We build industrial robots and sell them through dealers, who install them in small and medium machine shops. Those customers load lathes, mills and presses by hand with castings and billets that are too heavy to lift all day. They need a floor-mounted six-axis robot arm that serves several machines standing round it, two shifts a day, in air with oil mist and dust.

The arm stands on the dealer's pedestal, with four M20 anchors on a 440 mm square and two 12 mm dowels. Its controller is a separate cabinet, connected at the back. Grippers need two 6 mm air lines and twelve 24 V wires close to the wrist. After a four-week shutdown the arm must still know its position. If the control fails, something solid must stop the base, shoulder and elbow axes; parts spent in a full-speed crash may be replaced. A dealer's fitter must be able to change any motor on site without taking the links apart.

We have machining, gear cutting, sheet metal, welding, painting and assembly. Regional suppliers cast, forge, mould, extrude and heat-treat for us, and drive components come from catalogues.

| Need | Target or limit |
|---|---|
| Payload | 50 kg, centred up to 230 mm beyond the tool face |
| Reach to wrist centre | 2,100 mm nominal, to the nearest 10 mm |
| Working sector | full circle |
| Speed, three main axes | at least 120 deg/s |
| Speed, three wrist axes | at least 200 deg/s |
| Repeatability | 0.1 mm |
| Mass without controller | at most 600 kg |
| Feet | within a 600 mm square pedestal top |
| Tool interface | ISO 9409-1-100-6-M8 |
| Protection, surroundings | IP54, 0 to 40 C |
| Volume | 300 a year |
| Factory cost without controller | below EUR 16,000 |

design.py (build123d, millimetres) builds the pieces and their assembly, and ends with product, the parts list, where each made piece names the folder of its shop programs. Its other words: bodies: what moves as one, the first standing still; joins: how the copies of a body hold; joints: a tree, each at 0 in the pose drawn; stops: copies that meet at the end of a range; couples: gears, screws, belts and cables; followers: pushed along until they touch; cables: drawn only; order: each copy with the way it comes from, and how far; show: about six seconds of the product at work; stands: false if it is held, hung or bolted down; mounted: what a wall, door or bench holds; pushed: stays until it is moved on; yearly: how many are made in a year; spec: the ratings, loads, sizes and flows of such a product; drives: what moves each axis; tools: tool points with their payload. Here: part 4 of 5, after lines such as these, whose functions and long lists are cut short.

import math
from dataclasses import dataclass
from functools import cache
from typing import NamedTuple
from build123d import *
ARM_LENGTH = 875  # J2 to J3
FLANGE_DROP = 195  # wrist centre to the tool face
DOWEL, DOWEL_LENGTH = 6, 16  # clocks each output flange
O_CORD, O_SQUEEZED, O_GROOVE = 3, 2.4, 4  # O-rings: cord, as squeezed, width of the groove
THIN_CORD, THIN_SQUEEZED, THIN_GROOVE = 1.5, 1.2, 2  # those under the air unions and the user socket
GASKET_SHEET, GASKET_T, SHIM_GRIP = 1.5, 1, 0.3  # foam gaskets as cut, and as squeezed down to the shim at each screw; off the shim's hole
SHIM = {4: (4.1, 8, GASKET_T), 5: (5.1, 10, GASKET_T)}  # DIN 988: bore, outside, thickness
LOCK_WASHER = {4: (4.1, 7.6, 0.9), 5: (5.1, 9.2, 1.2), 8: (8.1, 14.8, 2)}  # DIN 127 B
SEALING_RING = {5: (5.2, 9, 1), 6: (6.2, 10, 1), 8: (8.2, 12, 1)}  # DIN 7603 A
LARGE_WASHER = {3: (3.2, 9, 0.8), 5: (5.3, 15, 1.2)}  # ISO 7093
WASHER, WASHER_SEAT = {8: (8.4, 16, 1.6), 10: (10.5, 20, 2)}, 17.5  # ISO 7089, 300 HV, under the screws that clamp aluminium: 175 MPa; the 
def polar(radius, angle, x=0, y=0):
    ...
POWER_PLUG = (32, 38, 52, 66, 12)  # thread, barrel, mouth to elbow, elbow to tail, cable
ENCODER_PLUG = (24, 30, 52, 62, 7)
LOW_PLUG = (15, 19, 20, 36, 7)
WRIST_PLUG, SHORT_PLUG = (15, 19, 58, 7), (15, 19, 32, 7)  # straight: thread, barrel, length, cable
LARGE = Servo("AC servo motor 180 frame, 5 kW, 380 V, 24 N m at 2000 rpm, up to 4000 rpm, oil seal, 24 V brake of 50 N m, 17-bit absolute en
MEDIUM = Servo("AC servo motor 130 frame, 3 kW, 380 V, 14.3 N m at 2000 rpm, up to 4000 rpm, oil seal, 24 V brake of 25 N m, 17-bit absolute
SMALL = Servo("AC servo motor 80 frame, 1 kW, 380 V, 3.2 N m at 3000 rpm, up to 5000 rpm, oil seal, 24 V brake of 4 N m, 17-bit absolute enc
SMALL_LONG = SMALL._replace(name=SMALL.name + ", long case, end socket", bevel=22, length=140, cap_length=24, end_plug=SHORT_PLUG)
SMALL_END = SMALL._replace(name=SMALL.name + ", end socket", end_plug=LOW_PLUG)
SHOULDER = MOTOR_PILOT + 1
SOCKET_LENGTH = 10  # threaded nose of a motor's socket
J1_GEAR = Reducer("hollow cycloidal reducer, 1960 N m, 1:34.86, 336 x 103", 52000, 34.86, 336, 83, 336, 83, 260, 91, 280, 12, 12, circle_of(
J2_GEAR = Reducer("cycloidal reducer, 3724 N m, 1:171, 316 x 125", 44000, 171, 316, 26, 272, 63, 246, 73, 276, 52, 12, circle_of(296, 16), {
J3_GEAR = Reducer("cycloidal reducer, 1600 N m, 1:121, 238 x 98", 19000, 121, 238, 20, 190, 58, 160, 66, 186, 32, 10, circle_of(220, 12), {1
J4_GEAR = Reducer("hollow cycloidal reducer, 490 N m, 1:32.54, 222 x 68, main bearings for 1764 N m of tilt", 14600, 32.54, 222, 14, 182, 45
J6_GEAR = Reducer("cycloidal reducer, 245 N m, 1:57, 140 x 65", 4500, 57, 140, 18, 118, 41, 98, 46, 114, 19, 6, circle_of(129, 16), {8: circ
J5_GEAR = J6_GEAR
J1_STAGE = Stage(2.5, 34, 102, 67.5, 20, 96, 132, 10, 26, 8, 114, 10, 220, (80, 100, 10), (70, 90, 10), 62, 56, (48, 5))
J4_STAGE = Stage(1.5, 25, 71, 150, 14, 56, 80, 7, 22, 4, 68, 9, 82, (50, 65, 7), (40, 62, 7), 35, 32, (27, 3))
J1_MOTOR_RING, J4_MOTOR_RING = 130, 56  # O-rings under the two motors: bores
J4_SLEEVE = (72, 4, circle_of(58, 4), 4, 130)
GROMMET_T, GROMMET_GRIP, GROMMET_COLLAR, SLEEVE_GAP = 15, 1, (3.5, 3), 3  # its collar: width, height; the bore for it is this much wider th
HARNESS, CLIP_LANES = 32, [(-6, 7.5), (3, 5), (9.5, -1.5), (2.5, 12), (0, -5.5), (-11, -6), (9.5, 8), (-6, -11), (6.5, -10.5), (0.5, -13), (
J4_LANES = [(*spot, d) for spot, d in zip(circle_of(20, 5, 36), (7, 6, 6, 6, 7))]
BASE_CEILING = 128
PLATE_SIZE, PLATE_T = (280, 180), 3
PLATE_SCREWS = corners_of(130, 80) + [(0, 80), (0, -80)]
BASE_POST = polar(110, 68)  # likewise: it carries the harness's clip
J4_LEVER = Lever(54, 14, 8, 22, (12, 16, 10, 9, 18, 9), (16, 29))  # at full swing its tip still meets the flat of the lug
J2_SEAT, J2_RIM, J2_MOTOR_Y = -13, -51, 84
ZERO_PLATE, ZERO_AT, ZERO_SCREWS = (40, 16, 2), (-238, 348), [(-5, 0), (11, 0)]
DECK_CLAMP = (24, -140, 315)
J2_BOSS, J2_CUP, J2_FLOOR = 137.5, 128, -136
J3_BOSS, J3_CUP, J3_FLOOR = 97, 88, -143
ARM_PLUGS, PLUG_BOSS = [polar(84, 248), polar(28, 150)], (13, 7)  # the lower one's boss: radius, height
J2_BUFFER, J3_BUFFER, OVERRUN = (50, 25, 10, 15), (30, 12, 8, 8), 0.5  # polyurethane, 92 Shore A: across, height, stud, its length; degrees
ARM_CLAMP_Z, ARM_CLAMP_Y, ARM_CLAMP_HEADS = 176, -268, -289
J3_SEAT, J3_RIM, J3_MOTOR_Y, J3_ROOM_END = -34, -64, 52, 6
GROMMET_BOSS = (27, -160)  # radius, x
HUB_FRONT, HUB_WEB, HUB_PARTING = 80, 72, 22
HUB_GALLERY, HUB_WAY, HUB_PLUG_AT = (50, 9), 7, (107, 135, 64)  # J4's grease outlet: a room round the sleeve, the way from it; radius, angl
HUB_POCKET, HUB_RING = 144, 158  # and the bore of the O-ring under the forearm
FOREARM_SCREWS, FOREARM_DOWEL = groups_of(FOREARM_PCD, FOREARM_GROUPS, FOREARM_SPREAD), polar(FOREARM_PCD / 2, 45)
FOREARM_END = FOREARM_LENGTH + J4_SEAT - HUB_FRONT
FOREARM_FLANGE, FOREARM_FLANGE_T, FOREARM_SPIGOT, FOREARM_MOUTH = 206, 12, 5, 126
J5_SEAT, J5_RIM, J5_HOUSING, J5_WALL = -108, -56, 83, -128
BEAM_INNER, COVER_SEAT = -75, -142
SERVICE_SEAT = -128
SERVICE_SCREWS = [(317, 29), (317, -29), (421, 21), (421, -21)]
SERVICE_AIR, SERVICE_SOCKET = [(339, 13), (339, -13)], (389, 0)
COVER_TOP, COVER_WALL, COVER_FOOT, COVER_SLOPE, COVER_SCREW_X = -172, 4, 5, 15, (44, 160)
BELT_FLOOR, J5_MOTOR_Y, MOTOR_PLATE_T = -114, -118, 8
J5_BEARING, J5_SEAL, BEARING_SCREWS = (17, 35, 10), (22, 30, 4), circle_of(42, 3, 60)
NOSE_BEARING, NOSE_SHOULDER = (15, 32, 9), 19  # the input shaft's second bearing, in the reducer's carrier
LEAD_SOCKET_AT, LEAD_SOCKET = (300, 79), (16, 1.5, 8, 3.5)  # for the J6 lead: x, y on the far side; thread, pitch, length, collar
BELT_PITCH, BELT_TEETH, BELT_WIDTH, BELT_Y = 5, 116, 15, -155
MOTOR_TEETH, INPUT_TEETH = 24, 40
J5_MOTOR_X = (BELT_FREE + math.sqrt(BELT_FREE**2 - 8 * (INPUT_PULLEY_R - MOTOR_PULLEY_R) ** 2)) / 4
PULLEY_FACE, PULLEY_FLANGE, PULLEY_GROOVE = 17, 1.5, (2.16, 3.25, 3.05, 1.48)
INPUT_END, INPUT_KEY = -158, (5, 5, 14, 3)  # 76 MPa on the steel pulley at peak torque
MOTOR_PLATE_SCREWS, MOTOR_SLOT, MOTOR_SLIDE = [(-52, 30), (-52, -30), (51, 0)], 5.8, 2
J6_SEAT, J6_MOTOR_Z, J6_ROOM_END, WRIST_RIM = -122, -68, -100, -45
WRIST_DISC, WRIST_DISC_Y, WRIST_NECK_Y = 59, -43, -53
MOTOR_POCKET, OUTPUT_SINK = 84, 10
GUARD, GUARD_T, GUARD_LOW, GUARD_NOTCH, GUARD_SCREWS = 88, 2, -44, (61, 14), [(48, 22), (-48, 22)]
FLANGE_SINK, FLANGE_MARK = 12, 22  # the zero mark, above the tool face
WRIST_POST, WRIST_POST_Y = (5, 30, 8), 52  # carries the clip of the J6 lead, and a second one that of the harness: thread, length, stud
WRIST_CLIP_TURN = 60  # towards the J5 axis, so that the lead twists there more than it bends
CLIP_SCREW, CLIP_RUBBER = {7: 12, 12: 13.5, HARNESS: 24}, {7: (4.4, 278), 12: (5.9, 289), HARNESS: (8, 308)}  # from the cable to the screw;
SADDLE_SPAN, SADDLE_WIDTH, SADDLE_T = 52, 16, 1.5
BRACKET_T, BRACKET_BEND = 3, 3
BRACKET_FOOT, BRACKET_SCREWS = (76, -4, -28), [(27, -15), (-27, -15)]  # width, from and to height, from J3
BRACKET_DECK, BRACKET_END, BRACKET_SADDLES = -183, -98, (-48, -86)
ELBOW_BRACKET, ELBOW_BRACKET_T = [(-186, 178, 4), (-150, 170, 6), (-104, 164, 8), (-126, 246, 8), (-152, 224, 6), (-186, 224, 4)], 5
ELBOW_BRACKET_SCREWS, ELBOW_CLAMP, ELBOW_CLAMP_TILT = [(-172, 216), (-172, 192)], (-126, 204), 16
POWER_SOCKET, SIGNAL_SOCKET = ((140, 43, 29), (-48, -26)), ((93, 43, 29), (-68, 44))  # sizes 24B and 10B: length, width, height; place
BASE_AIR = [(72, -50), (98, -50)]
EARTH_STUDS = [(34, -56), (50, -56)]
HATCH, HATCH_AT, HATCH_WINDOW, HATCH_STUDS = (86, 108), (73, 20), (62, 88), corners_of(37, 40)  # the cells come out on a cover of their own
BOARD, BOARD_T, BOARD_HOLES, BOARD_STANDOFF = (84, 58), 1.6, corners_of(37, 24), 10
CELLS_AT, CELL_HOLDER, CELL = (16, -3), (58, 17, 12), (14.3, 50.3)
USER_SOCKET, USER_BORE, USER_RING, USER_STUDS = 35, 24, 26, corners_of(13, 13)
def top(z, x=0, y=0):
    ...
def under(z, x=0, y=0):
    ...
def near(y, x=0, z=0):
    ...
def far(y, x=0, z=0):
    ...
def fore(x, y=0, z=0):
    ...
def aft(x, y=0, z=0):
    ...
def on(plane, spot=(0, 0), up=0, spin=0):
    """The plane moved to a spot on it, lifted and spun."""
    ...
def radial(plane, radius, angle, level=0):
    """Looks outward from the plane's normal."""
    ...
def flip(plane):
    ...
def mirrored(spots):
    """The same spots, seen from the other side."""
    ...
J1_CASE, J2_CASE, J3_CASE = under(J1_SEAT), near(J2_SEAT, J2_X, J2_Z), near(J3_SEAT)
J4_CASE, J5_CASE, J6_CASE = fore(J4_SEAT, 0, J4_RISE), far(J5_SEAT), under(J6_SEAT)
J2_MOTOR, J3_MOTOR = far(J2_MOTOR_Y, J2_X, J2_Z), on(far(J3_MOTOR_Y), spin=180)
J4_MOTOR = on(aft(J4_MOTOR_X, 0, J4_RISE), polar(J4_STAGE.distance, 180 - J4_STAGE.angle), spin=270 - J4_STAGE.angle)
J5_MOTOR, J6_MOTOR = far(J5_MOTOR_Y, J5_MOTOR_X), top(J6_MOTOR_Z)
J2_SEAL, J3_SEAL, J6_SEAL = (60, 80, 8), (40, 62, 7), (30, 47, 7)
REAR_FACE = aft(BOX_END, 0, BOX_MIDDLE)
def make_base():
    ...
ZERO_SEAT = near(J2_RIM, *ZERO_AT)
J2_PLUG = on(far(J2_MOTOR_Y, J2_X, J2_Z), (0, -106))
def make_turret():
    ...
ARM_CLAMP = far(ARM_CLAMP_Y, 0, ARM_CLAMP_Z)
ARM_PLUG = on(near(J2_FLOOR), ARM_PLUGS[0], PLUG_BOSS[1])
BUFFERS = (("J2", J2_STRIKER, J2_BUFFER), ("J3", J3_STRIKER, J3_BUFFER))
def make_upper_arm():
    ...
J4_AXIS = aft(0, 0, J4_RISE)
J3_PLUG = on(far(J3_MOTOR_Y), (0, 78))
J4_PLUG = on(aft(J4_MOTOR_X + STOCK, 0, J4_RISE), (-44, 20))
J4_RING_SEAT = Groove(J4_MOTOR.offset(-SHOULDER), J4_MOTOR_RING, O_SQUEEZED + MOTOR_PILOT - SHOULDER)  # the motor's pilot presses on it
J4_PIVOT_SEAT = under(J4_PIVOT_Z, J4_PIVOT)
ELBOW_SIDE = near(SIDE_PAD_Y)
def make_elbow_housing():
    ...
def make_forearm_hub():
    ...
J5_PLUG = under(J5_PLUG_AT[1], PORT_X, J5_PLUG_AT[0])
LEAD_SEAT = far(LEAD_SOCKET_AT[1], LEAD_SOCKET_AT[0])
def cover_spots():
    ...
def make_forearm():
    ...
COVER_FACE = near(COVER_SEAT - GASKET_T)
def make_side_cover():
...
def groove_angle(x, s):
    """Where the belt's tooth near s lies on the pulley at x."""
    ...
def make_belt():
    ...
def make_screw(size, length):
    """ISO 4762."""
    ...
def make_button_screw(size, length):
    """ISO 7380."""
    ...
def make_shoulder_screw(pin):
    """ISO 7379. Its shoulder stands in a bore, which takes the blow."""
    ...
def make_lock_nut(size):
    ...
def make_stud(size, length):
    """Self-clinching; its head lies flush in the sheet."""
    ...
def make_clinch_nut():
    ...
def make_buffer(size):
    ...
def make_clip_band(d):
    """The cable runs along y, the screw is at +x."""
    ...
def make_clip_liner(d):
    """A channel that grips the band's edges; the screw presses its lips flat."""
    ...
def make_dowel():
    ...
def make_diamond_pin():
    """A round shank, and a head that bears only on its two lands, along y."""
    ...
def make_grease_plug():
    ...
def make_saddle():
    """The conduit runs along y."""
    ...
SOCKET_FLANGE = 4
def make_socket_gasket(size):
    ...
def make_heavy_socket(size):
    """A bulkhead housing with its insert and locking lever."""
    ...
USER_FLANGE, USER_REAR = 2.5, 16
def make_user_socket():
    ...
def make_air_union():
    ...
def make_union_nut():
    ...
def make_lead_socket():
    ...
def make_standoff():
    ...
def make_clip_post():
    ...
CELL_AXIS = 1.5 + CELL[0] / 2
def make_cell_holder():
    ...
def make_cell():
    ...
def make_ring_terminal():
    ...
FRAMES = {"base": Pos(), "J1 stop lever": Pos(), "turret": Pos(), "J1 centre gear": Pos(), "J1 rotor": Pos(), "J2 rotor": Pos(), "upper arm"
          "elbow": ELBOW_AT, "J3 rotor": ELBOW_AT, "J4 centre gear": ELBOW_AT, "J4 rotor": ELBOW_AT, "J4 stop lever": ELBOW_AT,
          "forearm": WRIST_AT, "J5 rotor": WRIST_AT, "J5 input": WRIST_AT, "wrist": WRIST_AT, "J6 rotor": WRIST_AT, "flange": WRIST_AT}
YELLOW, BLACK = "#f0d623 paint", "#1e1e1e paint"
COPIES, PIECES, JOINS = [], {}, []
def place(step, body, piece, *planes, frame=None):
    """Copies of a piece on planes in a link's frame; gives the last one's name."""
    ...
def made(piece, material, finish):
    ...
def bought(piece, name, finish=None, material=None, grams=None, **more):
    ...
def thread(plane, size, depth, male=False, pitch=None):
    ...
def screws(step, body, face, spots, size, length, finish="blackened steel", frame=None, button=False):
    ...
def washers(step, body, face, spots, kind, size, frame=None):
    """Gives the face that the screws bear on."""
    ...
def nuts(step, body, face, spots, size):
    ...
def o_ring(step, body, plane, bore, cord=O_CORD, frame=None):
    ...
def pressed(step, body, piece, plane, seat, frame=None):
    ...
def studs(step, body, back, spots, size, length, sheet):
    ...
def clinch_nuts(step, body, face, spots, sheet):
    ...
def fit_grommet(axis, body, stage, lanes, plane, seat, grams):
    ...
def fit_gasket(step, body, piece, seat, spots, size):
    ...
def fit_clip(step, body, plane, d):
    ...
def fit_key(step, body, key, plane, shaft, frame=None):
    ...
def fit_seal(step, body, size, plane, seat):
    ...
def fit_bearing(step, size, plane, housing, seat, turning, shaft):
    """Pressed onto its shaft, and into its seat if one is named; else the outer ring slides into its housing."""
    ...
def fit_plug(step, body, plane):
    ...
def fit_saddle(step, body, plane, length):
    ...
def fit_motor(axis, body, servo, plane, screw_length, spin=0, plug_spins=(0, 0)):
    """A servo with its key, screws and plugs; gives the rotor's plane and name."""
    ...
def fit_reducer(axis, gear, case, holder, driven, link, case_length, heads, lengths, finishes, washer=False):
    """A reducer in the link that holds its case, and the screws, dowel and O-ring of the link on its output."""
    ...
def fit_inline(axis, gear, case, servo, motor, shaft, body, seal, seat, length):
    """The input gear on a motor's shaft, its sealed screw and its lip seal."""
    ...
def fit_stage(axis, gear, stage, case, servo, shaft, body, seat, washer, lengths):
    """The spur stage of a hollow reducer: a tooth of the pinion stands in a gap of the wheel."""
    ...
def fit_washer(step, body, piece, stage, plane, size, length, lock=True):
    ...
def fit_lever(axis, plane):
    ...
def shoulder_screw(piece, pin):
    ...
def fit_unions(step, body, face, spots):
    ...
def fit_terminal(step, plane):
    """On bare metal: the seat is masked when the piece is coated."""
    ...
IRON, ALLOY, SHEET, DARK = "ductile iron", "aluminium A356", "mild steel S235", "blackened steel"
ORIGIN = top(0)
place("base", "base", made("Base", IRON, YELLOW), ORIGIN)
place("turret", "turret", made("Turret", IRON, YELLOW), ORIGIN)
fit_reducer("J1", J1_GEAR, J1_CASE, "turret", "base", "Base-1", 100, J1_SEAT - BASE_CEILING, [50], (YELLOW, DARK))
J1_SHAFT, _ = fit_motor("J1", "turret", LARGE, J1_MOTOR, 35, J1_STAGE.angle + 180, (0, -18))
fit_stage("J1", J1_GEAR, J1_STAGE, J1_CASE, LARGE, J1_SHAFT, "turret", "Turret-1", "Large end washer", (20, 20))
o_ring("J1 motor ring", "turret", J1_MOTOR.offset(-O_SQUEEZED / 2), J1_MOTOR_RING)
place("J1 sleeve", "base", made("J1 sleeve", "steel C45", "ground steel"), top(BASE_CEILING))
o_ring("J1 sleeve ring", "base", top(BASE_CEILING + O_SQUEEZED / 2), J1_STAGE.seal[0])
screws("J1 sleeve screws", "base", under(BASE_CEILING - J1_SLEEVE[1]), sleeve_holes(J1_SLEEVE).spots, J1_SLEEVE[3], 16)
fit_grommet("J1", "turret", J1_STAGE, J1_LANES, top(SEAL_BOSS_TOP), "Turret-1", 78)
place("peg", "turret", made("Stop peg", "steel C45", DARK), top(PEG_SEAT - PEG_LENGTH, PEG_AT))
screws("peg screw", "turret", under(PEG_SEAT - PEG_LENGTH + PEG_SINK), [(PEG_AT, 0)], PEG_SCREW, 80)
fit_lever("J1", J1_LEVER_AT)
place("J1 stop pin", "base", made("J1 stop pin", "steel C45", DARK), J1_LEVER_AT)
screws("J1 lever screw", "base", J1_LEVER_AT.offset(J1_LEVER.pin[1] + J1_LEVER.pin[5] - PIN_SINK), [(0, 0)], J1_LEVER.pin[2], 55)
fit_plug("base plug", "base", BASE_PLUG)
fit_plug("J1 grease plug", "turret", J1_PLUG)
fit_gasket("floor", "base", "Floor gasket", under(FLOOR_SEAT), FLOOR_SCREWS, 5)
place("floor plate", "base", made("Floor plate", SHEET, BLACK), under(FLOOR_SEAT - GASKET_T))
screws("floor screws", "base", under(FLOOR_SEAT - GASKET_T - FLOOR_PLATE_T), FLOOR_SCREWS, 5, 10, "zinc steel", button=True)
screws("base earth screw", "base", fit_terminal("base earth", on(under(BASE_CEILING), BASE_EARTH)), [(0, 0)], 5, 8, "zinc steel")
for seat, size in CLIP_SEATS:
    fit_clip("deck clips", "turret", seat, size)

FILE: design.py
# rear plate
PLATE_IN, PLATE_OUT = flip(REAR_FACE.offset(GASKET_T)), REAR_FACE.offset(GASKET_T + PLATE_T)
HATCH_SEAT = on(PLATE_OUT, HATCH_AT)
HATCH_OUT, BOARD_PLANE = HATCH_SEAT.offset(GASKET_T + PLATE_T), on(flip(HATCH_SEAT.offset(GASKET_T)), up=BOARD_STANDOFF, spin=90)
fit_gasket("rear", "base", "Connector gasket", REAR_FACE, PLATE_SCREWS, 5)
place("rear plate", "base", made("Connector plate", SHEET, BLACK), REAR_FACE.offset(GASKET_T))
screws("rear screws", "base", PLATE_OUT, PLATE_SCREWS, 5, 10, "zinc steel")
for socket, piece, sold, grams in ((POWER_SOCKET, "Power socket", "heavy-duty bulkhead connector size 24B, keyed, 12 x 40 A and 12 x 16 A 500 V, 12 brake pins and earth", 420), (SIGNAL_SOCKET, "Signal socket", "heavy-duty bulkhead connector size 10B, keyed, 72 pins 4 A 50 V and earth", 260)):
    place(piece, "base", bought(piece, sold, "#b8bcc0 paint", "aluminium", grams), on(PLATE_OUT, socket[1]))
    place(piece, "base", bought(f"{piece} gasket", sold, "black rubber", "rubber NBR", 1), on(PLATE_OUT, socket[1]))
studs("socket studs", "base", flip(PLATE_IN), SOCKET_STUDS + COVER_STUDS, 4, 12, "Connector plate-1")
nuts("socket nuts", "base", PLATE_OUT.offset(SOCKET_FLANGE), SOCKET_STUDS, 4)
fit_unions("base", "base", PLATE_OUT, BASE_AIR)
studs("inner studs", "base", flip(PLATE_OUT), mirrored(EARTH_STUDS), 5, 12, "Connector plate-1")
fit_gasket("battery", "base", "Battery gasket", HATCH_SEAT, HATCH_STUDS, 4)
place("battery cover", "base", made("Battery cover", SHEET, BLACK), HATCH_SEAT.offset(GASKET_T))
nuts("battery nuts", "base", HATCH_OUT, HATCH_STUDS, 4)
studs("board studs", "base", flip(HATCH_OUT), BOARD_STUDS, 3, 8, "Battery cover-1")
for spot in mirrored(EARTH_STUDS):
    nuts("earth nuts", "base", fit_terminal("earth terminals", on(PLATE_IN, spot, spin=-90)), [(0, 0)], 5)
bought("Standoff", f"hexagon standoff M3 x {BOARD_STANDOFF}, female-female, 5.5 across flats, brass", "brass", "brass", 1.8, threads=[thread(plane, 3, BOARD_STANDOFF / 2) for plane in (under(0), top(BOARD_STANDOFF))])
place("standoffs", "base", "Standoff", *(on(BOARD_PLANE, spot, -BOARD_STANDOFF) for spot in BOARD_HOLES))
place("board", "base", made("Backup board", "FR4", "green"), BOARD_PLANE)
screws("board screws", "base", BOARD_PLANE.offset(BOARD_T), BOARD_HOLES, 3, 6, "zinc steel")
for y in CELLS_AT:
    seat = on(BOARD_PLANE, (0, y), BOARD_T)
    holder = place("holders", "base", bought("Cell holder", "battery holder 1 x AA, board pins, spring contacts", "black plastic", "PP", 5), seat)
    cell = place("cells", "base", bought("Backup cell", "primary lithium cell ER14505, AA size, 3.6 V 2.6 Ah", "#7a3fa0 plastic", "steel", 18), Plane(seat.location * aft(-CELL[1] / 2, 0, CELL_AXIS).location))
    JOINS.extend([[holder, "Backup board-1", "solder"], [cell, holder, "snap"]])

# J2
place("upper arm", "upper arm", made("Upper arm", IRON, YELLOW), ORIGIN)
fit_reducer("J2", J2_GEAR, J2_CASE, "turret", "upper arm", "Upper arm-1", 45, J2_SEAT - J2_FLOOR, [80, 70], (YELLOW, YELLOW))
J2_SHAFT, _ = fit_motor("J2", "turret", LARGE, J2_MOTOR, 35, 0, (90, 90))
fit_inline("J2", J2_GEAR, J2_CASE, LARGE, J2_MOTOR, J2_SHAFT, "turret", J2_SEAL, "Turret-1", 20)
fit_plug("J2 grease plug", "turret", J2_PLUG)
fit_plug("arm plugs", "upper arm", ARM_PLUG)
fit_plug("arm plugs", "upper arm", on(near(J3_FLOOR, 0, ARM_LENGTH), ARM_PLUGS[1]))
place("zero plate", "turret", made("Zero plate", SHEET, YELLOW), ZERO_SEAT)
screws("zero screws", "turret", ZERO_SEAT.offset(ZERO_PLATE[2]), ZERO_SCREWS, 6, 10, YELLOW)

# J3
place("elbow", "elbow", made("Elbow housing", IRON, YELLOW), ORIGIN)
fit_reducer("J3", J3_GEAR, J3_CASE, "elbow", "upper arm", "Upper arm-1", 35, J3_SEAT - J3_FLOOR, [60], (YELLOW, YELLOW))
J3_SHAFT, _ = fit_motor("J3", "elbow", MEDIUM, J3_MOTOR, 25, 0, (90, 90))
fit_inline("J3", J3_GEAR, J3_CASE, MEDIUM, J3_MOTOR, J3_SHAFT, "elbow", J3_SEAL, "Elbow housing-1", 25)
fit_plug("J3 grease plug", "elbow", J3_PLUG)
for axis, striker, size in BUFFERS:
    bought(f"{axis} buffer", "polyurethane stop buffer {} x {}, stud M{} x {}".format(*size), "#d9b440 plastic", "TPU", round(size[0] ** 2 * size[1] * 0.0016), threads=[thread(top(0), *size[2:], True)])
    for k, seat in enumerate(striker.seats(), 1):
        place(f"{axis} buffer {k}", "upper arm", f"{axis} buffer", seat)

# J4
HUB_AT = fore(FOREARM_END + HUB_FRONT)
place("hub", "forearm", made("Forearm hub", ALLOY, YELLOW), top(0, FOREARM_END + HUB_FRONT))
fit_reducer("J4", J4_GEAR, J4_CASE, "elbow", "forearm", "Forearm hub-1", 25, HUB_WEB, [35], (DARK, DARK), True)
J4_SHAFT, _ = fit_motor("J4", "elbow", SMALL_LONG, J4_MOTOR, 16, 90)
fit_stage("J4", J4_GEAR, J4_STAGE, J4_CASE, SMALL, J4_SHAFT, "elbow", "Elbow housing-1", "Small end washer", (16, 12))
o_ring("J4 motor ring", "elbow", J4_RING_SEAT.face.offset(O_SQUEEZED / 2 - J4_RING_SEAT.depth), J4_MOTOR_RING)
place("J4 sleeve", "forearm", made("J4 sleeve", "steel C45", "ground steel"), flip(HUB_AT.offset(HUB_WEB)))
o_ring("J4 sleeve ring", "forearm", HUB_AT.offset(HUB_WEB - O_SQUEEZED / 2), J4_STAGE.seal[0])
o_ring("hub ring", "forearm", HUB_AT.offset(HUB_FRONT - O_SQUEEZED / 2), HUB_RING)
screws("J4 sleeve screws", "forearm", HUB_AT.offset(HUB_WEB + J4_SLEEVE[1]), sleeve_holes(J4_SLEEVE).spots, J4_SLEEVE[3], 12)
fit_grommet("J4", "elbow", J4_STAGE, J4_LANES, J4_AXIS.offset(GROMMET_BOSS[1]), "Elbow housing-1", 28)
J4_LEVER_AT = on(J4_PIVOT_SEAT, spin=180)
fit_lever("J4", J4_LEVER_AT)
place("J4 lever screw", "elbow", shoulder_screw("J4 lever screw", J4_LEVER.pin), J4_LEVER_AT)
fit_plug("J4 grease plug", "elbow", J4_PLUG)
fit_plug("hub plug", "forearm", radial(HUB_AT, *HUB_PLUG_AT))
place("forearm", "forearm", made("Forearm", ALLOY, YELLOW), ORIGIN)
screws("forearm screws", "forearm", washers("forearm washers", "forearm", HUB_AT.offset(HUB_FRONT + FOREARM_FLANGE_T), FOREARM_SCREWS, "Painted washer", 8), FOREARM_SCREWS, 8, 30, YELLOW)
pressed("forearm dowel", "forearm", bought("Dowel", f"ISO2338 {DOWEL}x{DOWEL_LENGTH}", "ground steel"), on(HUB_AT, FOREARM_DOWEL, HUB_FRONT - DOWEL_LENGTH / 2), "Forearm hub-1")

# J5
place("wrist body", "wrist", made("Wrist body", ALLOY, YELLOW), ORIGIN)
fit_reducer("J5", J5_GEAR, J5_CASE, "forearm", "wrist", "Wrist body-1", 30, WRIST_DISC_Y - OUTPUT_SINK - J5_SEAT, [25], (DARK, DARK), True)
J5_SHAFT, _ = fit_motor("J5", "forearm", SMALL_END, J5_MOTOR, 16, groove_angle(J5_MOTOR_X, J5_MOTOR_X + 30), [65])
place("motor plate", "forearm", made("Motor plate", "aluminium 6061-T6", "aluminium"), flip(J5_MOTOR))
screws("motor plate screws", "forearm", washers("motor plate washers", "forearm", flip(J5_MOTOR).offset(MOTOR_PLATE_T), MOTOR_PLATE_SCREWS, "Large washer", 5), MOTOR_PLATE_SCREWS, 5, 16)
J5_INPUT = on(J5_CASE, spin=groove_angle(0, BELT_TEETH * BELT_PITCH - 45))
place("J5 reducer", "J5 input", bought("J5 input gear", J5_GEAR.name, "ground steel", "steel", 0.035 * J5_GEAR.grams, threads=[thread(under(INPUT_END - J5_SEAT), 5, 15)]), J5_INPUT)
fit_key("J5 input key", "J5 input", INPUT_KEY, Plane(J5_INPUT.location * INPUT_KEY_SEAT.location), "J5 input gear-1")
fit_bearing("J5 bearing", J5_BEARING, far(COVER_SEAT), "forearm", "Forearm-1", "J5 input", "J5 input gear-1")
fit_bearing("nose bearing", NOSE_BEARING, J5_CASE.offset(NOSE_AT), "wrist", "Wrist reducer carrier-1", "J5 input", "J5 input gear-1")
fit_seal("J5 seal", "forearm", J5_SEAL, far(COVER_SEAT + J5_BEARING[2]), "Forearm-1")
screws("bearing screws", "forearm", washers("bearing washers", "forearm", near(COVER_SEAT), BEARING_SCREWS, "Large washer", 3), BEARING_SCREWS, 3, 6, button=True)
PULLEY_END = PULLEY_FACE / 2 + PULLEY_FLANGE
MOTOR_PULLEY = (MOTOR_TEETH, SMALL.shaft, SMALL.key, 32, J5_MOTOR_Y - SHOULDER - BELT_Y - PULLEY_END, J5_MOTOR_Y - SMALL.shaft_length - 1 - BELT_Y, 28)
INPUT_PULLEY = (INPUT_TEETH, J5_BEARING[0], INPUT_KEY, 30, COVER_SEAT - BELT_Y - PULLEY_END, INPUT_END - 1 - BELT_Y, 22.6)
for step, body, piece, sizes, plane, metal, grams in (("J5 motor pulley", "J5 rotor", "Motor pulley", MOTOR_PULLEY, J5_SHAFT.offset(BELT_Y - J5_MOTOR_Y), "aluminium", 60), ("J5 input pulley", "J5 input", "Input pulley", INPUT_PULLEY, J5_INPUT.offset(BELT_Y - J5_SEAT), "steel", 430)):
    place(step, body, bought(piece, f"timing pulley HTD 5M, {sizes[0]} teeth, {BELT_WIDTH} mm belt, bore {sizes[1]}, keyway, {metal}", metal, metal, grams), plane)
    fit_washer(step, body, "Small end washer", J4_STAGE, flip(plane.offset(sizes[5])), 5, 12, sizes is MOTOR_PULLEY)

place("belt", "forearm", bought("Timing belt", f"timing belt round-tooth 5 mm, {BELT_WIDTH} wide, endless, {BELT_TEETH * BELT_PITCH} long, {BELT_TEETH} teeth, high-torque grade, 450 N working pull", "black rubber", "rubber", 29, flexible=True), far(BELT_Y))
fit_plug("J5 grease plug", "forearm", J5_PLUG)
fit_plug("J5 outlet plug", "wrist", J5_OUTLET)
fit_gasket("cover", "forearm", "Cover gasket", near(COVER_SEAT), cover_spots(), 4)
place("cover", "forearm", made("Side cover", ALLOY, YELLOW), ORIGIN)
screws("cover screws", "forearm", COVER_FACE.offset(COVER_FOOT + 5), cover_spots(), 4, 18, "zinc steel")
SERVICE_FACE = near(SERVICE_SEAT, *SERVICE_SOCKET)
SERVICE_OUT = SERVICE_FACE.offset(GASKET_T + PLATE_T)
fit_gasket("service", "forearm", "Service gasket", SERVICE_FACE, from_socket(SERVICE_SCREWS), 4)
place("service plate", "forearm", made("Service plate", SHEET, BLACK), SERVICE_FACE.offset(GASKET_T))
screws("service screws", "forearm", SERVICE_OUT, from_socket(SERVICE_SCREWS), 4, 12, "zinc steel")
fit_unions("tool", "forearm", SERVICE_OUT, from_socket(SERVICE_AIR))
place("user socket", "forearm", bought("User socket", "square-flange circular socket with a rear cable gland, keyed, 12 pins, 24 V 3 A", "nickel", "zinc", 45), SERVICE_OUT)
o_ring("user ring", "forearm", SERVICE_OUT.offset(THIN_SQUEEZED / 2), USER_RING, THIN_CORD)
studs("user studs", "forearm", SERVICE_OUT.offset(-PLATE_T), USER_STUDS, 3, 10, "Service plate-1")
nuts("user nuts", "forearm", SERVICE_OUT.offset(USER_FLANGE), USER_STUDS, 3)
bought("Wrist lead socket", "bulkhead hybrid socket M15 with a rear cable gland, keyed, 4 x 14 A 630 V, brake and encoder pins, sealed M16x1.5 body", "nickel", "brass", 32,
       threads=[thread(top(0), LEAD_SOCKET[0], LEAD_SOCKET[2], True, LEAD_SOCKET[1]), thread(top(LEAD_SOCKET[3] + SOCKET_LENGTH), LOW_PLUG[0], SOCKET_LENGTH, True, 1)])
place("lead socket", "forearm", "Wrist lead socket", LEAD_SEAT)
PIECES["Wrist lead plug"] = dict(PIECES["J5 plug"])
place("lead plug", "forearm", "Wrist lead plug", on(LEAD_SEAT, up=LEAD_SOCKET[3], spin=-90))

# J6
place("tool flange", "flange", made("Tool flange", "alloy steel 42CrMo4", DARK), top(-FLANGE_DROP))
fit_reducer("J6", J6_GEAR, J6_CASE, "wrist", "flange", "Tool flange-1", 30, FLANGE_DROP + J6_SEAT - FLANGE_SINK, [30], (YELLOW, DARK))
J6_SHAFT, _ = fit_motor("J6", "wrist", SMALL, J6_MOTOR, 16)
fit_inline("J6", J6_GEAR, J6_CASE, SMALL, J6_MOTOR, J6_SHAFT, "wrist", J6_SEAL, "Wrist body-1", 20)
fit_plug("J6 grease plug", "wrist", J6_PLUG)
fit_plug("flange plug", "flange", Plane(Pos(0, 0, -FLANGE_DROP) * FLANGE_PLUG.location))
POST_AT = top(WRIST_RIM, 0, WRIST_POST_Y)
WRIST_CLIP = on(on(POST_AT, up=WRIST_POST[1], spin=-90 - WRIST_CLIP_TURN), (-CLIP_SCREW[WRIST_PLUG[3]], 0))
place("clip post", "wrist", bought("Clip post", "male-female hexagon standoff M{} x {} + {}, 8 across flats, steel".format(*WRIST_POST), "zinc steel", "steel", 13, threads=[thread(top(-1.2), 5, WRIST_POST[2] - 1.2, True), thread(top(WRIST_POST[1]), 5, 10)]), POST_AT)
fit_clip("wrist clip", "wrist", WRIST_CLIP, WRIST_PLUG[3])
screws("flange mark", "flange", Plane(Pos(0, 0, -FLANGE_DROP) * MARK_SEAT.location), [(0, 0)], 5, 6)
place("guard", "wrist", made("Wrist guard", SHEET, BLACK), near(WRIST_DISC_Y + GUARD_T))
screws("guard screws", "wrist", far(WRIST_DISC_Y + GUARD_T), mirrored(GUARD_SCREWS), 4, 8, "zinc steel", button=True)

# harness clip
BASE_POST_AT = on(under(BASE_CEILING), BASE_POST)
BASE_CLIP = on(on(BASE_POST_AT, up=WRIST_POST[1], spin=90), (-CLIP_SCREW[HARNESS], 0))
place("base post", "base", "Clip post", BASE_POST_AT)
fit_clip("base clip", "base", BASE_CLIP, HARNESS)

# conduit clamps
fit_saddle("deck saddle", "turret", top(DECK_CLAMP[2], *DECK_CLAMP[:2]), 10)
fit_saddle("inner saddle", "upper arm", ARM_CLAMP, 0)
screws("inner saddle screws", "upper arm", near(ARM_CLAMP_HEADS, 0, ARM_CLAMP_Z), saddle_spots(), 5, 30, "zinc steel")
clinch_nuts("inner saddle nuts", "upper arm", ARM_CLAMP.offset(SADDLE_T), saddle_spots(), "Conduit saddle-2")
BRACKET_AT = near(J3_FLOOR, 0, ARM_LENGTH)
place("arm bracket", "upper arm", made("Arm bracket", SHEET, BLACK), BRACKET_AT)
screws("arm bracket screws", "upper arm", BRACKET_AT.offset(BRACKET_T), BRACKET_SCREWS, 6, 12, "zinc steel")
for height in BRACKET_SADDLES:
    fit_saddle("arm saddles", "upper arm", on(BRACKET_AT, (0, height), BRACKET_RISE), 8)
clinch_nuts("bracket nuts", "upper arm", flip(BRACKET_AT.offset(BRACKET_RISE - BRACKET_T)), mirrored(BRACKET_HOLES), "Arm bracket-1")
place("elbow bracket", "elbow", made("Elbow bracket", SHEET, BLACK), on(ELBOW_SIDE, ELBOW_CLAMP))
screws("elbow bracket screws", "elbow", ELBOW_SIDE.offset(ELBOW_BRACKET_T), ELBOW_BRACKET_SCREWS, 6, 12, "zinc steel")
fit_saddle("elbow saddle", "elbow", on(ELBOW_SIDE, ELBOW_CLAMP, ELBOW_BRACKET_T, ELBOW_CLAMP_TILT + 90), 8)


def copies(piece, shape):
    return [copy.plane.location * shape for copy in COPIES if copy.piece == piece]


if __name__ == "__main__":
    assembly = Compound(children=[
        *copies("Base", make_base()),  # Base
        *copies("Turret", make_turret()),  # Turret
        *copies("J1 gear", make_j1_gear()),  # J1 gear
        *copies("J1 pinion", make_j1_pinion()),  # J1 pinion
        *copies("Large end washer", make_large_end_washer()),  # Large end washer
        *copies("J1 sleeve", make_j1_sleeve()),  # J1 sleeve
        *copies("Stop peg", make_stop_peg()),  # Stop peg
        *copies("J1 stop lever", make_j1_stop_lever()),  # J1 stop lever
        *copies("J1 stop pin", make_j1_stop_pin()),  # J1 stop pin
        *copies("Floor gasket", make_floor_gasket()),  # Floor gasket
        *copies("Floor plate", make_floor_plate()),  # Floor plate
        *copies("Connector gasket", make_connector_gasket()),  # Connector gasket
        *copies("Connector plate", make_connector_plate()),  # Connector plate
        *copies("Battery gasket", make_battery_gasket()),  # Battery gasket
        *copies("Battery cover", make_battery_cover()),  # Battery cover
        *copies("Backup board", make_backup_board()),  # Backup board
        *copies("Upper arm", make_upper_arm()),  # Upper arm
        *copies("Zero plate", make_zero_plate()),  # Zero plate
        *copies("Elbow housing", make_elbow_housing()),  # Elbow housing
        *copies("Forearm hub", make_forearm_hub()),  # Forearm hub
        *copies("J4 gear", make_j4_gear()),  # J4 gear
        *copies("J4 pinion", make_j4_pinion()),  # J4 pinion
        *copies("Small end washer", make_small_end_washer()),  # Small end washer
        *copies("J4 sleeve", make_j4_sleeve()),  # J4 sleeve
        *copies("J4 stop lever", make_j4_stop_lever()),  # J4 stop lever
        *copies("Forearm", make_forearm()),  # Forearm
        *copies("Wrist body", make_wrist_body()),  # Wrist body
        *copies("Motor plate", make_motor_plate()),  # Motor plate
        *copies("Cover gasket", make_cover_gasket()),  # Cover gasket
        *copies("Side cover", make_side_cover()),  # Side cover
        *copies("Service gasket", make_service_gasket()),  # Service gasket
        *copies("Service plate", make_service_plate()),  # Service plate
        *copies("Tool flange", make_tool_flange()),  # Tool flange
        *copies("Wrist guard", make_wrist_guard()),  # Wrist guard
        *copies("Arm bracket", make_arm_bracket()),  # Arm bracket
        *copies("Elbow bracket", make_elbow_bracket()),  # Elbow bracket
        *copies("J1 reducer case", make_reducer_case(J1_GEAR)),  # J1 reducer case
        *copies("J1 reducer seal", make_reducer_seal(J1_GEAR)),  # J1 reducer seal
        *copies("J1 reducer carrier", make_reducer_carrier(J1_GEAR)),  # J1 reducer carrier
        *copies("J1 reducer main bearing", make_main_bearing(J1_GEAR)),  # J1 reducer main bearing
        *copies("J1 reducer disc", make_reducer_disc(J1_GEAR)),  # J1 reducer disc
        *copies("J1 reducer crank", make_reducer_crank(J1_GEAR)),  # J1 reducer crank
        *copies("O-ring 275x3", make_o_ring(275, O_CORD)),  # O-ring 275x3
        *copies("O-ring 100x3", make_o_ring(100, O_CORD)),  # O-ring 100x3
        *copies("Diamond pin", make_diamond_pin()),  # Diamond pin
        *copies("Dowel", make_dowel()),  # Dowel
        *copies("Large servo frame", make_servo_frame(LARGE)),  # Large servo frame
        *copies("Large servo stator", make_servo_stator(LARGE)),  # Large servo stator
        *copies("Large servo bearing", make_servo_bearing(LARGE)),  # Large servo bearing
        *copies("Large servo brake", make_servo_brake(LARGE)),  # Large servo brake
        *copies("Large servo encoder", make_servo_encoder(LARGE)),  # Large servo encoder
        *copies("Large servo rotor", make_servo_rotor(LARGE)),  # Large servo rotor
        *copies("Key 10x8x50", make_key(LARGE.key)),  # Key 10x8x50
        *copies("Power plug", make_angled_plug(POWER_PLUG)),  # Power plug
        *copies("Encoder plug", make_angled_plug(ENCODER_PLUG)),  # Encoder plug
        *copies("J1 centre gear", make_centre_gear(J1_GEAR, J1_STAGE)),  # J1 centre gear
        *copies("Lock washer M8", make_washer(LOCK_WASHER[8])),  # Lock washer M8
        *copies("Bearing 80x100 outer ring", make_bearing_ring(J1_STAGE.bearing, True)),  # Bearing 80x100 outer ring
        *copies("Bearing 80x100 inner ring", make_bearing_ring(J1_STAGE.bearing, False)),  # Bearing 80x100 inner ring
        *copies("Shaft seal 70x90", make_shaft_seal(J1_STAGE.seal)),  # Shaft seal 70x90
        *copies("O-ring 130x3", make_o_ring(130, O_CORD)),  # O-ring 130x3
        *copies("O-ring 70x3", make_o_ring(70, O_CORD)),  # O-ring 70x3
        *copies("J1 grommet", make_j1_grommet()),  # J1 grommet
        *copies("Grease plug", make_grease_plug()),  # Grease plug
        *copies("Shim M5", make_washer(SHIM[5])),  # Shim M5
        *copies("Earth terminal", make_ring_terminal()),  # Earth terminal
        *copies("P-clip 12 band", make_clip_band(12)),  # P-clip 12 band
        *copies("P-clip 12 liner", make_clip_liner(12)),  # P-clip 12 liner
        *copies("P-clip 7 band", make_clip_band(7)),  # P-clip 7 band
        *copies("P-clip 7 liner", make_clip_liner(7)),  # P-clip 7 liner
        *copies("P-clip 32 band", make_clip_band(HARNESS)),  # P-clip 32 band
        *copies("P-clip 32 liner", make_clip_liner(HARNESS)),  # P-clip 32 liner
        *copies("Power socket", make_heavy_socket(POWER_SOCKET[0])),  # Power socket
        *copies("Power socket gasket", make_socket_gasket(POWER_SOCKET[0])),  # Power socket gasket
        *copies("Signal socket", make_heavy_socket(SIGNAL_SOCKET[0])),  # Signal socket
        *copies("Signal socket gasket", make_socket_gasket(SIGNAL_SOCKET[0])),  # Signal socket gasket
        *copies("Stud M4x12", make_stud(4, 12)),  # Stud M4x12
        *copies("Lock nut M4", make_lock_nut(4)),  # Lock nut M4
        *copies("Air union", make_air_union()),  # Air union
        *copies("Union nut", make_union_nut()),  # Union nut
        *copies("O-ring 15x1.5", make_o_ring(15, THIN_CORD)),  # O-ring 15x1.5
        *copies("Stud M5x12", make_stud(5, 12)),  # Stud M5x12
        *copies("Stud M3x8", make_stud(3, 8)),  # Stud M3x8
        *copies("Lock nut M5", make_lock_nut(5)),  # Lock nut M5
        *copies("Standoff", make_standoff()),  # Standoff
        *copies("Cell holder", make_cell_holder()),  # Cell holder
        *copies("Backup cell", make_cell()),  # Backup cell
        *copies("J2 reducer case", make_reducer_case(J2_GEAR)),  # J2 reducer case
        *copies("J2 reducer seal", make_reducer_seal(J2_GEAR)),  # J2 reducer seal
        *copies("J2 reducer carrier", make_reducer_carrier(J2_GEAR)),  # J2 reducer carrier
        *copies("J2 reducer main bearing", make_main_bearing(J2_GEAR)),  # J2 reducer main bearing
        *copies("J2 reducer disc", make_reducer_disc(J2_GEAR)),  # J2 reducer disc
        *copies("J2 reducer crank", make_reducer_crank(J2_GEAR)),  # J2 reducer crank
        *copies("O-ring 271x3", make_o_ring(271, O_CORD)),  # O-ring 271x3
        *copies("J2 input gear", make_input_gear(J2_GEAR, LARGE, motor_distance(J2_CASE, J2_MOTOR))),  # J2 input gear
        *copies("Sealing ring M8", make_washer(SEALING_RING[8])),  # Sealing ring M8
        *copies("Shaft seal 60x80", make_shaft_seal(J2_SEAL)),  # Shaft seal 60x80
        *copies("J2 buffer", make_buffer(J2_BUFFER)),  # J2 buffer
        *copies("J3 reducer case", make_reducer_case(J3_GEAR)),  # J3 reducer case
        *copies("J3 reducer seal", make_reducer_seal(J3_GEAR)),  # J3 reducer seal
        *copies("J3 reducer carrier", make_reducer_carrier(J3_GEAR)),  # J3 reducer carrier
        *copies("J3 reducer main bearing", make_main_bearing(J3_GEAR)),  # J3 reducer main bearing
        *copies("J3 reducer disc", make_reducer_disc(J3_GEAR)),  # J3 reducer disc
        *copies("J3 reducer crank", make_reducer_crank(J3_GEAR)),  # J3 reducer crank
        *copies("O-ring 181x3", make_o_ring(181, O_CORD)),  # O-ring 181x3
        *copies("O-ring 69x3", make_o_ring(69, O_CORD)),  # O-ring 69x3
        *copies("J3 servo frame", make_servo_frame(MEDIUM)),  # J3 servo frame
        *copies("J3 servo stator", make_servo_stator(MEDIUM)),  # J3 servo stator
        *copies("J3 servo bearing", make_servo_bearing(MEDIUM)),  # J3 servo bearing
        *copies("J3 servo brake", make_servo_brake(MEDIUM)),  # J3 servo brake
        *copies("J3 servo encoder", make_servo_encoder(MEDIUM)),  # J3 servo encoder
        *copies("J3 servo rotor", make_servo_rotor(MEDIUM)),  # J3 servo rotor
        *copies("Key 6x6x32", make_key(MEDIUM.key)),  # Key 6x6x32
        *copies("J3 input gear", make_input_gear(J3_GEAR, MEDIUM, motor_distance(J3_CASE, J3_MOTOR))),  # J3 input gear
        *copies("Sealing ring M6", make_washer(SEALING_RING[6])),  # Sealing ring M6
        *copies("Shaft seal 40x62", make_shaft_seal(J3_SEAL)),  # Shaft seal 40x62
        *copies("J3 buffer", make_buffer(J3_BUFFER)),  # J3 buffer
        *copies("J4 reducer case", make_reducer_case(J4_GEAR)),  # J4 reducer case
        *copies("J4 reducer seal", make_reducer_seal(J4_GEAR)),  # J4 reducer seal
        *copies("J4 reducer carrier", make_reducer_carrier(J4_GEAR)),  # J4 reducer carrier
        *copies("J4 reducer main bearing", make_main_bearing(J4_GEAR)),  # J4 reducer main bearing
        *copies("J4 reducer disc", make_reducer_disc(J4_GEAR)),  # J4 reducer disc
        *copies("J4 reducer crank", make_reducer_crank(J4_GEAR)),  # J4 reducer crank
        *copies("O-ring 177x3", make_o_ring(177, O_CORD)),  # O-ring 177x3
        *copies("O-ring 56x3", make_o_ring(56, O_CORD)),  # O-ring 56x3
        *copies("J4 servo frame", make_servo_frame(SMALL_LONG)),  # J4 servo frame
        *copies("J4 servo stator", make_servo_stator(SMALL_LONG)),  # J4 servo stator
        *copies("J4 servo bearing", make_servo_bearing(SMALL_LONG)),  # J4 servo bearing
        *copies("J4 servo brake", make_servo_brake(SMALL_LONG)),  # J4 servo brake
        *copies("J4 servo encoder", make_servo_encoder(SMALL_LONG)),  # J4 servo encoder
        *copies("J4 servo rotor", make_servo_rotor(SMALL_LONG)),  # J4 servo rotor
        *copies("Key 6x6x25", make_key(SMALL.key)),  # Key 6x6x25
        *copies("J4 plug", make_straight_plug(SHORT_PLUG)),  # J4 plug
        *copies("J4 centre gear", make_centre_gear(J4_GEAR, J4_STAGE)),  # J4 centre gear
        *copies("Lock washer M4", make_washer(LOCK_WASHER[4])),  # Lock washer M4
        *copies("Bearing 50x65 outer ring", make_bearing_ring(J4_STAGE.bearing, True)),  # Bearing 50x65 outer ring
        *copies("Bearing 50x65 inner ring", make_bearing_ring(J4_STAGE.bearing, False)),  # Bearing 50x65 inner ring
        *copies("Lock washer M5", make_washer(LOCK_WASHER[5])),  # Lock washer M5
        *copies("O-ring 40x3", make_o_ring(40, O_CORD)),  # O-ring 40x3
        *copies("O-ring 158x3", make_o_ring(158, O_CORD)),  # O-ring 158x3
        *copies("J4 grommet", make_j4_grommet()),  # J4 grommet
        *copies("J4 lever screw", make_shoulder_screw(J4_LEVER.pin)),  # J4 lever screw
        *copies("Wrist reducer case", make_reducer_case(J6_GEAR)),  # Wrist reducer case
        *copies("Wrist reducer seal", make_reducer_seal(J6_GEAR)),  # Wrist reducer seal
        *copies("Wrist reducer carrier", make_reducer_carrier(J6_GEAR)),  # Wrist reducer carrier
        *copies("Wrist reducer main bearing", make_main_bearing(J6_GEAR)),  # Wrist reducer main bearing
        *copies("Wrist reducer disc", make_reducer_disc(J6_GEAR)),  # Wrist reducer disc
        *copies("Wrist reducer crank", make_reducer_crank(J6_GEAR)),  # Wrist reducer crank
        *copies("O-ring 109x3", make_o_ring(109, O_CORD)),  # O-ring 109x3
        *copies("J5 servo frame", make_servo_frame(SMALL_END)),  # J5 servo frame
        *copies("J5 servo stator", make_servo_stator(SMALL_END)),  # J5 servo stator
        *copies("J5 servo bearing", make_servo_bearing(SMALL_END)),  # J5 servo bearing
        *copies("J5 servo brake", make_servo_brake(SMALL_END)),  # J5 servo brake
        *copies("J5 servo encoder", make_servo_encoder(SMALL_END)),  # J5 servo encoder
        *copies("J5 servo rotor", make_servo_rotor(SMALL_END)),  # J5 servo rotor
        *copies("J5 plug", make_low_plug()),  # J5 plug
        *copies("Large washer M5", make_washer(LARGE_WASHER[5])),  # Large washer M5
        *copies("J5 input gear", make_j5_input_gear()),  # J5 input gear

        *copies("Key 5x5x14", make_key(INPUT_KEY)),  # Key 5x5x14
        *copies("Bearing 17x35 outer ring", make_bearing_ring(J5_BEARING, True)),  # Bearing 17x35 outer ring
        *copies("Bearing 17x35 inner ring", make_bearing_ring(J5_BEARING, False)),  # Bearing 17x35 inner ring
        *copies("Bearing 15x32 outer ring", make_bearing_ring(NOSE_BEARING, True)),  # Bearing 15x32 outer ring
        *copies("Bearing 15x32 inner ring", make_bearing_ring(NOSE_BEARING, False)),  # Bearing 15x32 inner ring
        *copies("Shaft seal 22x30", make_shaft_seal(J5_SEAL)),  # Shaft seal 22x30
        *copies("Large washer M3", make_washer(LARGE_WASHER[3])),  # Large washer M3
        *copies("Motor pulley", make_pulley(*MOTOR_PULLEY)),  # Motor pulley
        *copies("Input pulley", make_pulley(*INPUT_PULLEY)),  # Input pulley
        *copies("Timing belt", make_belt()),  # Timing belt
        *copies("Shim M4", make_washer(SHIM[4])),  # Shim M4
        *copies("User socket", make_user_socket()),  # User socket
        *copies("O-ring 26x1.5", make_o_ring(26, THIN_CORD)),  # O-ring 26x1.5
        *copies("Stud M3x10", make_stud(3, 10)),  # Stud M3x10
        *copies("Lock nut M3", make_lock_nut(3)),  # Lock nut M3
        *copies("Wrist lead socket", make_lead_socket()),  # Wrist lead socket
        *copies("Wrist lead plug", make_low_plug()),  # Wrist lead plug
        *copies("J6 servo frame", make_servo_frame(SMALL)),  # J6 servo frame
        *copies("J6 servo stator", make_servo_stator(SMALL)),  # J6 servo stator
        *copies("J6 servo bearing", make_servo_bearing(SMALL)),  # J6 servo bearing
        *copies("J6 servo brake", make_servo_brake(SMALL)),  # J6 servo brake
        *copies("J6 servo encoder", make_servo_encoder(SMALL)),  # J6 servo encoder
        *copies("J6 servo rotor", make_servo_rotor(SMALL)),  # J6 servo rotor
        *copies("J6 plug", make_straight_plug(WRIST_PLUG)),  # J6 plug
        *copies("J6 input gear", make_input_gear(J6_GEAR, SMALL, motor_distance(J6_CASE, J6_MOTOR))),  # J6 input gear
        *copies("Sealing ring M5", make_washer(SEALING_RING[5])),  # Sealing ring M5
        *copies("Shaft seal 30x47", make_shaft_seal(J6_SEAL)),  # Shaft seal 30x47
        *copies("Clip post", make_clip_post()),  # Clip post
        *copies("Conduit saddle", make_saddle()),  # Conduit saddle
        *copies("Clinch nut M5", make_clinch_nut()),  # Clinch nut M5
        *copies("Washer M10", make_washer(WASHER[10])),  # Washer M10
        *copies("Washer M8", make_washer(WASHER[8])),  # Washer M8
        *copies("Painted washer M8", make_washer(WASHER[8])),  # Painted washer M8
        *copies("Painted screw M12x100", make_screw(12, 100)),  # Painted screw M12x100
        *copies("Screw M16x50", make_screw(16, 50)),  # Screw M16x50
        *copies("Screw M12x35", make_screw(12, 35)),  # Screw M12x35
        *copies("Screw M8x20", make_screw(8, 20)),  # Screw M8x20
        *copies("Screw M6x16", make_screw(6, 16)),  # Screw M6x16
        *copies("Screw M8x80", make_screw(8, 80)),  # Screw M8x80
        *copies("Screw M10x55", make_screw(10, 55)),  # Screw M10x55
        *copies("Button screw M5x10", make_button_screw(5, 10)),  # Button screw M5x10
        *copies("Zinc screw M5x8", make_screw(5, 8)),  # Zinc screw M5x8
        *copies("Zinc screw M5x10", make_screw(5, 10)),  # Zinc screw M5x10
        *copies("Zinc screw M3x6", make_screw(3, 6)),  # Zinc screw M3x6
        *copies("Painted screw M12x45", make_screw(12, 45)),  # Painted screw M12x45
        *copies("Painted screw M16x80", make_screw(16, 80)),  # Painted screw M16x80
        *copies("Painted screw M10x70", make_screw(10, 70)),  # Painted screw M10x70
        *copies("Painted screw M6x10", make_screw(6, 10)),  # Painted screw M6x10
        *copies("Painted screw M10x35", make_screw(10, 35)),  # Painted screw M10x35
        *copies("Painted screw M12x60", make_screw(12, 60)),  # Painted screw M12x60
        *copies("Screw M8x25", make_screw(8, 25)),  # Screw M8x25
        *copies("Screw M6x25", make_screw(6, 25)),  # Screw M6x25
        *copies("Screw M8x30", make_screw(8, 30)),  # Screw M8x30
        *copies("Screw M10x35", make_screw(10, 35)),  # Screw M10x35
        *copies("Screw M5x16", make_screw(5, 16)),  # Screw M5x16
        *copies("Screw M4x16", make_screw(4, 16)),  # Screw M4x16
        *copies("Button screw M5x12", make_button_screw(5, 12)),  # Button screw M5x12
        *copies("Screw M4x12", make_screw(4, 12)),  # Screw M4x12
        *copies("Painted screw M8x30", make_screw(8, 30)),  # Painted screw M8x30
        *copies("Screw M6x30", make_screw(6, 30)),  # Screw M6x30
        *copies("Button screw M3x6", make_button_screw(3, 6)),  # Button screw M3x6
        *copies("Zinc screw M4x18", make_screw(4, 18)),  # Zinc screw M4x18
        *copies("Zinc screw M4x12", make_screw(4, 12)),  # Zinc screw M4x12
        *copies("Painted screw M6x30", make_screw(6, 30)),  # Painted screw M6x30
        *copies("Screw M5x20", make_screw(5, 20)),  # Screw M5x20
        *copies("Screw M5x6", make_screw(5, 6)),  # Screw M5x6
        *copies("Button screw M4x8", make_button_screw(4, 8)),  # Button screw M4x8
        *copies("Zinc screw M5x30", make_screw(5, 30)),  # Zinc screw M5x30
        *copies("Zinc screw M6x12", make_screw(6, 12)),  # Zinc screw M6x12
    ])


# ================================================================ the product
def names(step):
    return [copy.name for copy in COPIES if copy.step == step]


def one(step, word=""):
    return next(name for name in names(step) if word in name)


def axis_of(body, plane):
    world = Plane(FRAMES[body] * plane.location)
    return {"at": [round(v, 3) for v in world.origin], "axis": [round(v, 6) for v in world.z_dir]}


def hinge(name, holder, moves, plane, limits=None, frame=None, **more):
    return {"name": name, "type": "hinge", "on": holder, "moves": moves, **axis_of(frame or holder, plane), **({"range": limits} if limits else {}), **more}


def put(step, way=None, travel=None, **more):
    """One step of the order; screws, plugs and keys come along their own axis."""
    way = way or [round(v, 6) for v in next(copy.plane for copy in COPIES if copy.step == step).z_dir]
    return {"put": names(step), "from": list(way), **({"travel": travel} if travel else {}), **more}


def group(name, way, travel, *steps):
    first = {"put": steps[0]["put"]}
    return [{"group": name, "steps": [first, *steps[1:]]}, {"put": [f"@{name}"], "from": list(way), "travel": travel}]


def end_screw(step):
    return [put(f"{step} {piece}", None, 40) for piece in ("washer", "lock washer", "end screw") if names(f"{step} {piece}")]


def stick_gasket(step, travel):
    """Its shims are pushed in on the bench."""
    return group(f"{step} gasket", put(f"{step} gasket")["from"], travel, put(f"{step} gasket"), put(f"{step} shims", None, 20))


def unions(step):
    return [put(f"{step} union rings", None, 20), put(f"{step} unions", None, 30), put(f"{step} union nuts", None, 30)]


def centre_gear(axis, way):
    """It comes loose with its reducer: wheel and bearing go on at the bench, with its nose on the press table."""
    return group(f"{axis} centre gear", way, 60, put(f"{axis} centre gear"), put(f"{axis} gear", way, 40), put(f"{axis} gear washers", None, 30), put(f"{axis} gear screws", None, 50), put(f"{axis} bearing", way, 20))


def unit(axis, follows, ratio, input_word):
    gear = one(f"{axis} centre gear") if input_word == "centre" else one(f"{axis} reducer", input_word)
    return {"follows": follows, "drive": axis, "ratio": ratio, "between": [gear, one(f"{axis} reducer", "carrier")], "unit": True}


def drive(axis, rated, peak, speed):
    return {"joint": axis, "by": [one(f"{axis} motor", "stator"), one(f"{axis} motor", "rotor")], "rated": rated, "peak": peak, "speed": speed, "brake": True}


UP, DOWN, NEAR, FAR, FORE, AFT = (0, 0, 1), (0, 0, -1), (0, -1, 0), (0, 1, 0), (-1, 0, 0), (1, 0, 0)
# The parts of one bought unit go in together here. In the shop the input gears of J2, J3 and J6 are screwed to their motors first, and come out with them
ORDER = [
    {"put": names("base")}, put("J1 dowel", UP, 20), put("J1 face ring", UP, 20), put("base plug", None, 20),
    *group("turret", UP, 120, put("turret"), put("J1 seal", DOWN, 90),
           *group("J1 reducer", DOWN, 80, put("J1 reducer"), put("J1 O-ring", UP, 70), *centre_gear("J1", UP)),
           put("J1 case screws", None, 110), put("peg", DOWN, 40), put("peg screw", None, 100)),
    put("J1 output screws", None, 180), put("J1 sleeve ring", DOWN, 140), put("J1 sleeve", DOWN, 330), put("J1 sleeve screws", None, 140), {"put": names("J1 grommet"), "path": [[0, 0, GROMMET_T + 3], [30, 0, 0], [0, -160, 0]]},
    put("J1 lever", UP, 40), put("J1 stop pin", None, 60), put("J1 lever screw", None, 70), put("J1 motor ring", UP, 20),
    *group("J1 motor", UP, 120, put("J1 motor"), put("J1 key", None, 20), put("J1 pinion", DOWN, 70), *end_screw("J1")), put("J1 motor screws", None, 330),
    put("J1 grease plug", None, 20), put("J2 seal", FAR, 30),
    *group("J2 reducer", NEAR, 300, put("J2 reducer"), put("J2 O-ring", FAR, 100)), put("J2 case screws", None, 70),
    *group("J2 motor", FAR, 120, put("J2 motor"), put("J2 key", None, 20)), put("J2 motor screws", None, 330), put("J2 sealing ring", None, 120), put("J2 input screw", None, 140), put("J2 grease plug", None, 20),
    put("zero plate", None, 20), put("zero screws", None, 20),
    *group("upper arm", NEAR, 220, put("upper arm"), *(put(f"{axis} {piece}", FAR, 20) for axis in ("J2", "J3") for piece in ("dowel", "face ring")), *(put(f"{axis} buffer {k}", None, 20) for axis in ("J2", "J3") for k in (1, 2)),
           {"group": "inner saddle", "steps": [{"put": names("inner saddle")}, put("inner saddle nuts", None, 20)]}, {"put": ["@inner saddle"], "path": [[0, 14, 0], [0, 0, -120], [0, -120, 0]]}, put("inner saddle screws", None, 40)),
    put("J2 output screws", None, 240),
    *group("elbow", FAR, 60, put("elbow"), put("J3 seal", FAR, 30), *group("J3 reducer", NEAR, 150, put("J3 reducer"), put("J3 O-ring", FAR, 90)), put("J3 case screws", None, 70),
           *group("J3 motor", FAR, 80, put("J3 motor"), put("J3 key", None, 20)), put("J3 motor screws", None, 250), put("J3 sealing ring", None, 100), put("J3 input screw", None, 120), put("J3 grease plug", None, 20),
           put("J4 seal", FORE, 70),
           *group("J4 reducer", FORE, 70, put("J4 reducer"), put("J4 O-ring", AFT, 60), *centre_gear("J4", AFT)), put("J4 case screws", None, 60), put("J4 motor ring", AFT, 60),
           *group("J4 motor", AFT, 120, put("J4 motor"), put("J4 key", None, 20), put("J4 pinion", FORE, 50), *end_screw("J4")), put("J4 motor screws", None, 170),
           put("J4 grease plug", None, 50), put("J4 lever", None, 40), put("J4 lever screw", None, 60)),
    put("J3 output screws", None, 150), put("arm plugs", None, 170),
    *group("hub", FORE, 70, put("hub"), put("J4 dowel", AFT, 60), put("J4 face ring", AFT, 60), put("forearm dowel", FORE, 20), put("hub plug", None, 20)), put("J4 output washers", None, 30), put("J4 output screws", None, 60),
    put("J4 sleeve ring", FORE, 40), put("J4 sleeve", FORE, 160), put("J4 sleeve screws", None, 40), put("J4 grommet", AFT, 50), put("hub ring", FORE, 20),
    *group("forearm", FORE, 40, put("forearm"), put("J5 grease plug", None, 20),
           *group("J5 reducer", FAR, 140, put("J5 reducer"), put("J5 O-ring", NEAR, 60), put("nose bearing", FAR, 70)), put("J5 case screws", None, 80), put("J5 seal", NEAR, 40), put("J5 bearing", NEAR, 40), put("bearing washers", None, 20), put("bearing screws", None, 20),
           {"put": names("J5 input key"), "path": [[8 * v for v in J5_INPUT.x_dir], [0, -30, 0]]},
           *group("J5 motor", NEAR, 220, put("J5 motor"), put("J5 key", None, 20), put("motor plate", None, 50), put("J5 motor screws", None, 150), put("J5 plugs", None, 20)), put("motor plate washers", None, 50),
           # The belt is laid round its two flanged pulleys, and the three go on together
           *group("belt", NEAR, 50, {"put": names("J5 motor pulley") + names("J5 input pulley")}, {"put": names("belt"), "in_place": "wound"}),
           # The motor is drawn back in its slots with a spring balance, and its plate is screwed down on the taut belt.
           *end_screw("J5 motor pulley"), *end_screw("J5 input pulley"), put("motor plate screws", None, 50), put("lead socket", None, 20)),
    *({"put": names(step)[3 * k:3 * k + 3], "path": [[-36, 0, 0], [0, *polar(120, 180 - 90 * k)]]} for step in ("forearm washers", "forearm screws") for k in range(4)),
    *group("wrist body", FAR, 60, put("wrist body"), put("J5 dowel", NEAR, 20), put("J5 face ring", NEAR, 20), put("J5 outlet plug", None, 20), put("J6 seal", UP, 160)), put("J5 output washers", None, 130), put("J5 output screws", None, 130), put("guard", FAR, 130), put("guard screws", None, 30),
    *group("J6 reducer", DOWN, 70, put("J6 reducer"), put("J6 O-ring", UP, 60)), put("J6 case screws", None, 60),
    *group("J6 motor", UP, 200, put("J6 motor"), put("J6 key", None, 20)), put("J6 motor screws", None, 170), put("J6 sealing ring", None, 80), put("J6 input screw", None, 100), put("J6 grease plug", None, 20),
    *group("tool flange", DOWN, 30, put("tool flange"), put("J6 dowel", UP, 20), put("J6 face ring", UP, 20), put("flange plug", None, 20), put("flange mark", None, 20)), put("J6 output screws", None, 50),
    *(put(f"{axis} plugs", None, 30) for axis in ("J1", "J2", "J3", "J4", "J6")), put("lead plug", None, 30),
    put("clip post", None, 20), put("wrist clip", None, 20), put("wrist clip screws", None, 20), put("deck clips", None, 20), put("deck clips screws", None, 20),
    put("deck saddle", None, 40), put("deck saddle screws", None, 40), *group("arm bracket", NEAR, 110, put("arm bracket"), put("bracket nuts", None, 20)), put("arm bracket screws", None, 70), put("arm saddles", None, 70), put("arm saddles screws", None, 70),
    put("elbow bracket", None, 20), put("elbow bracket screws", None, 30), put("elbow saddle", None, 20), put("elbow saddle screws", None, 40),
    *stick_gasket("service", 20),
    *group("service plate", NEAR, 40, put("service plate"), put("user studs", FAR, 20), *unions("tool"), put("user ring", None, 20), put("user socket", None, 30), put("user nuts", None, 20)), put("service screws", None, 30),
    *stick_gasket("cover", 40), put("cover", NEAR, 40), put("cover screws", None, 40),
    put("base earth", None, 140), put("base earth screw", None, 140), *stick_gasket("rear", 20),
    *group("rear plate", AFT, 60, put("rear plate"), put("socket studs", FORE, 20), put("inner studs", AFT, 20), put("Power socket", None, 40), put("Signal socket", None, 40), put("socket nuts", None, 50), *unions("base"),
           put("earth terminals", None, 20), put("earth nuts", None, 20), *stick_gasket("battery", 20)), put("rear screws", None, 30),
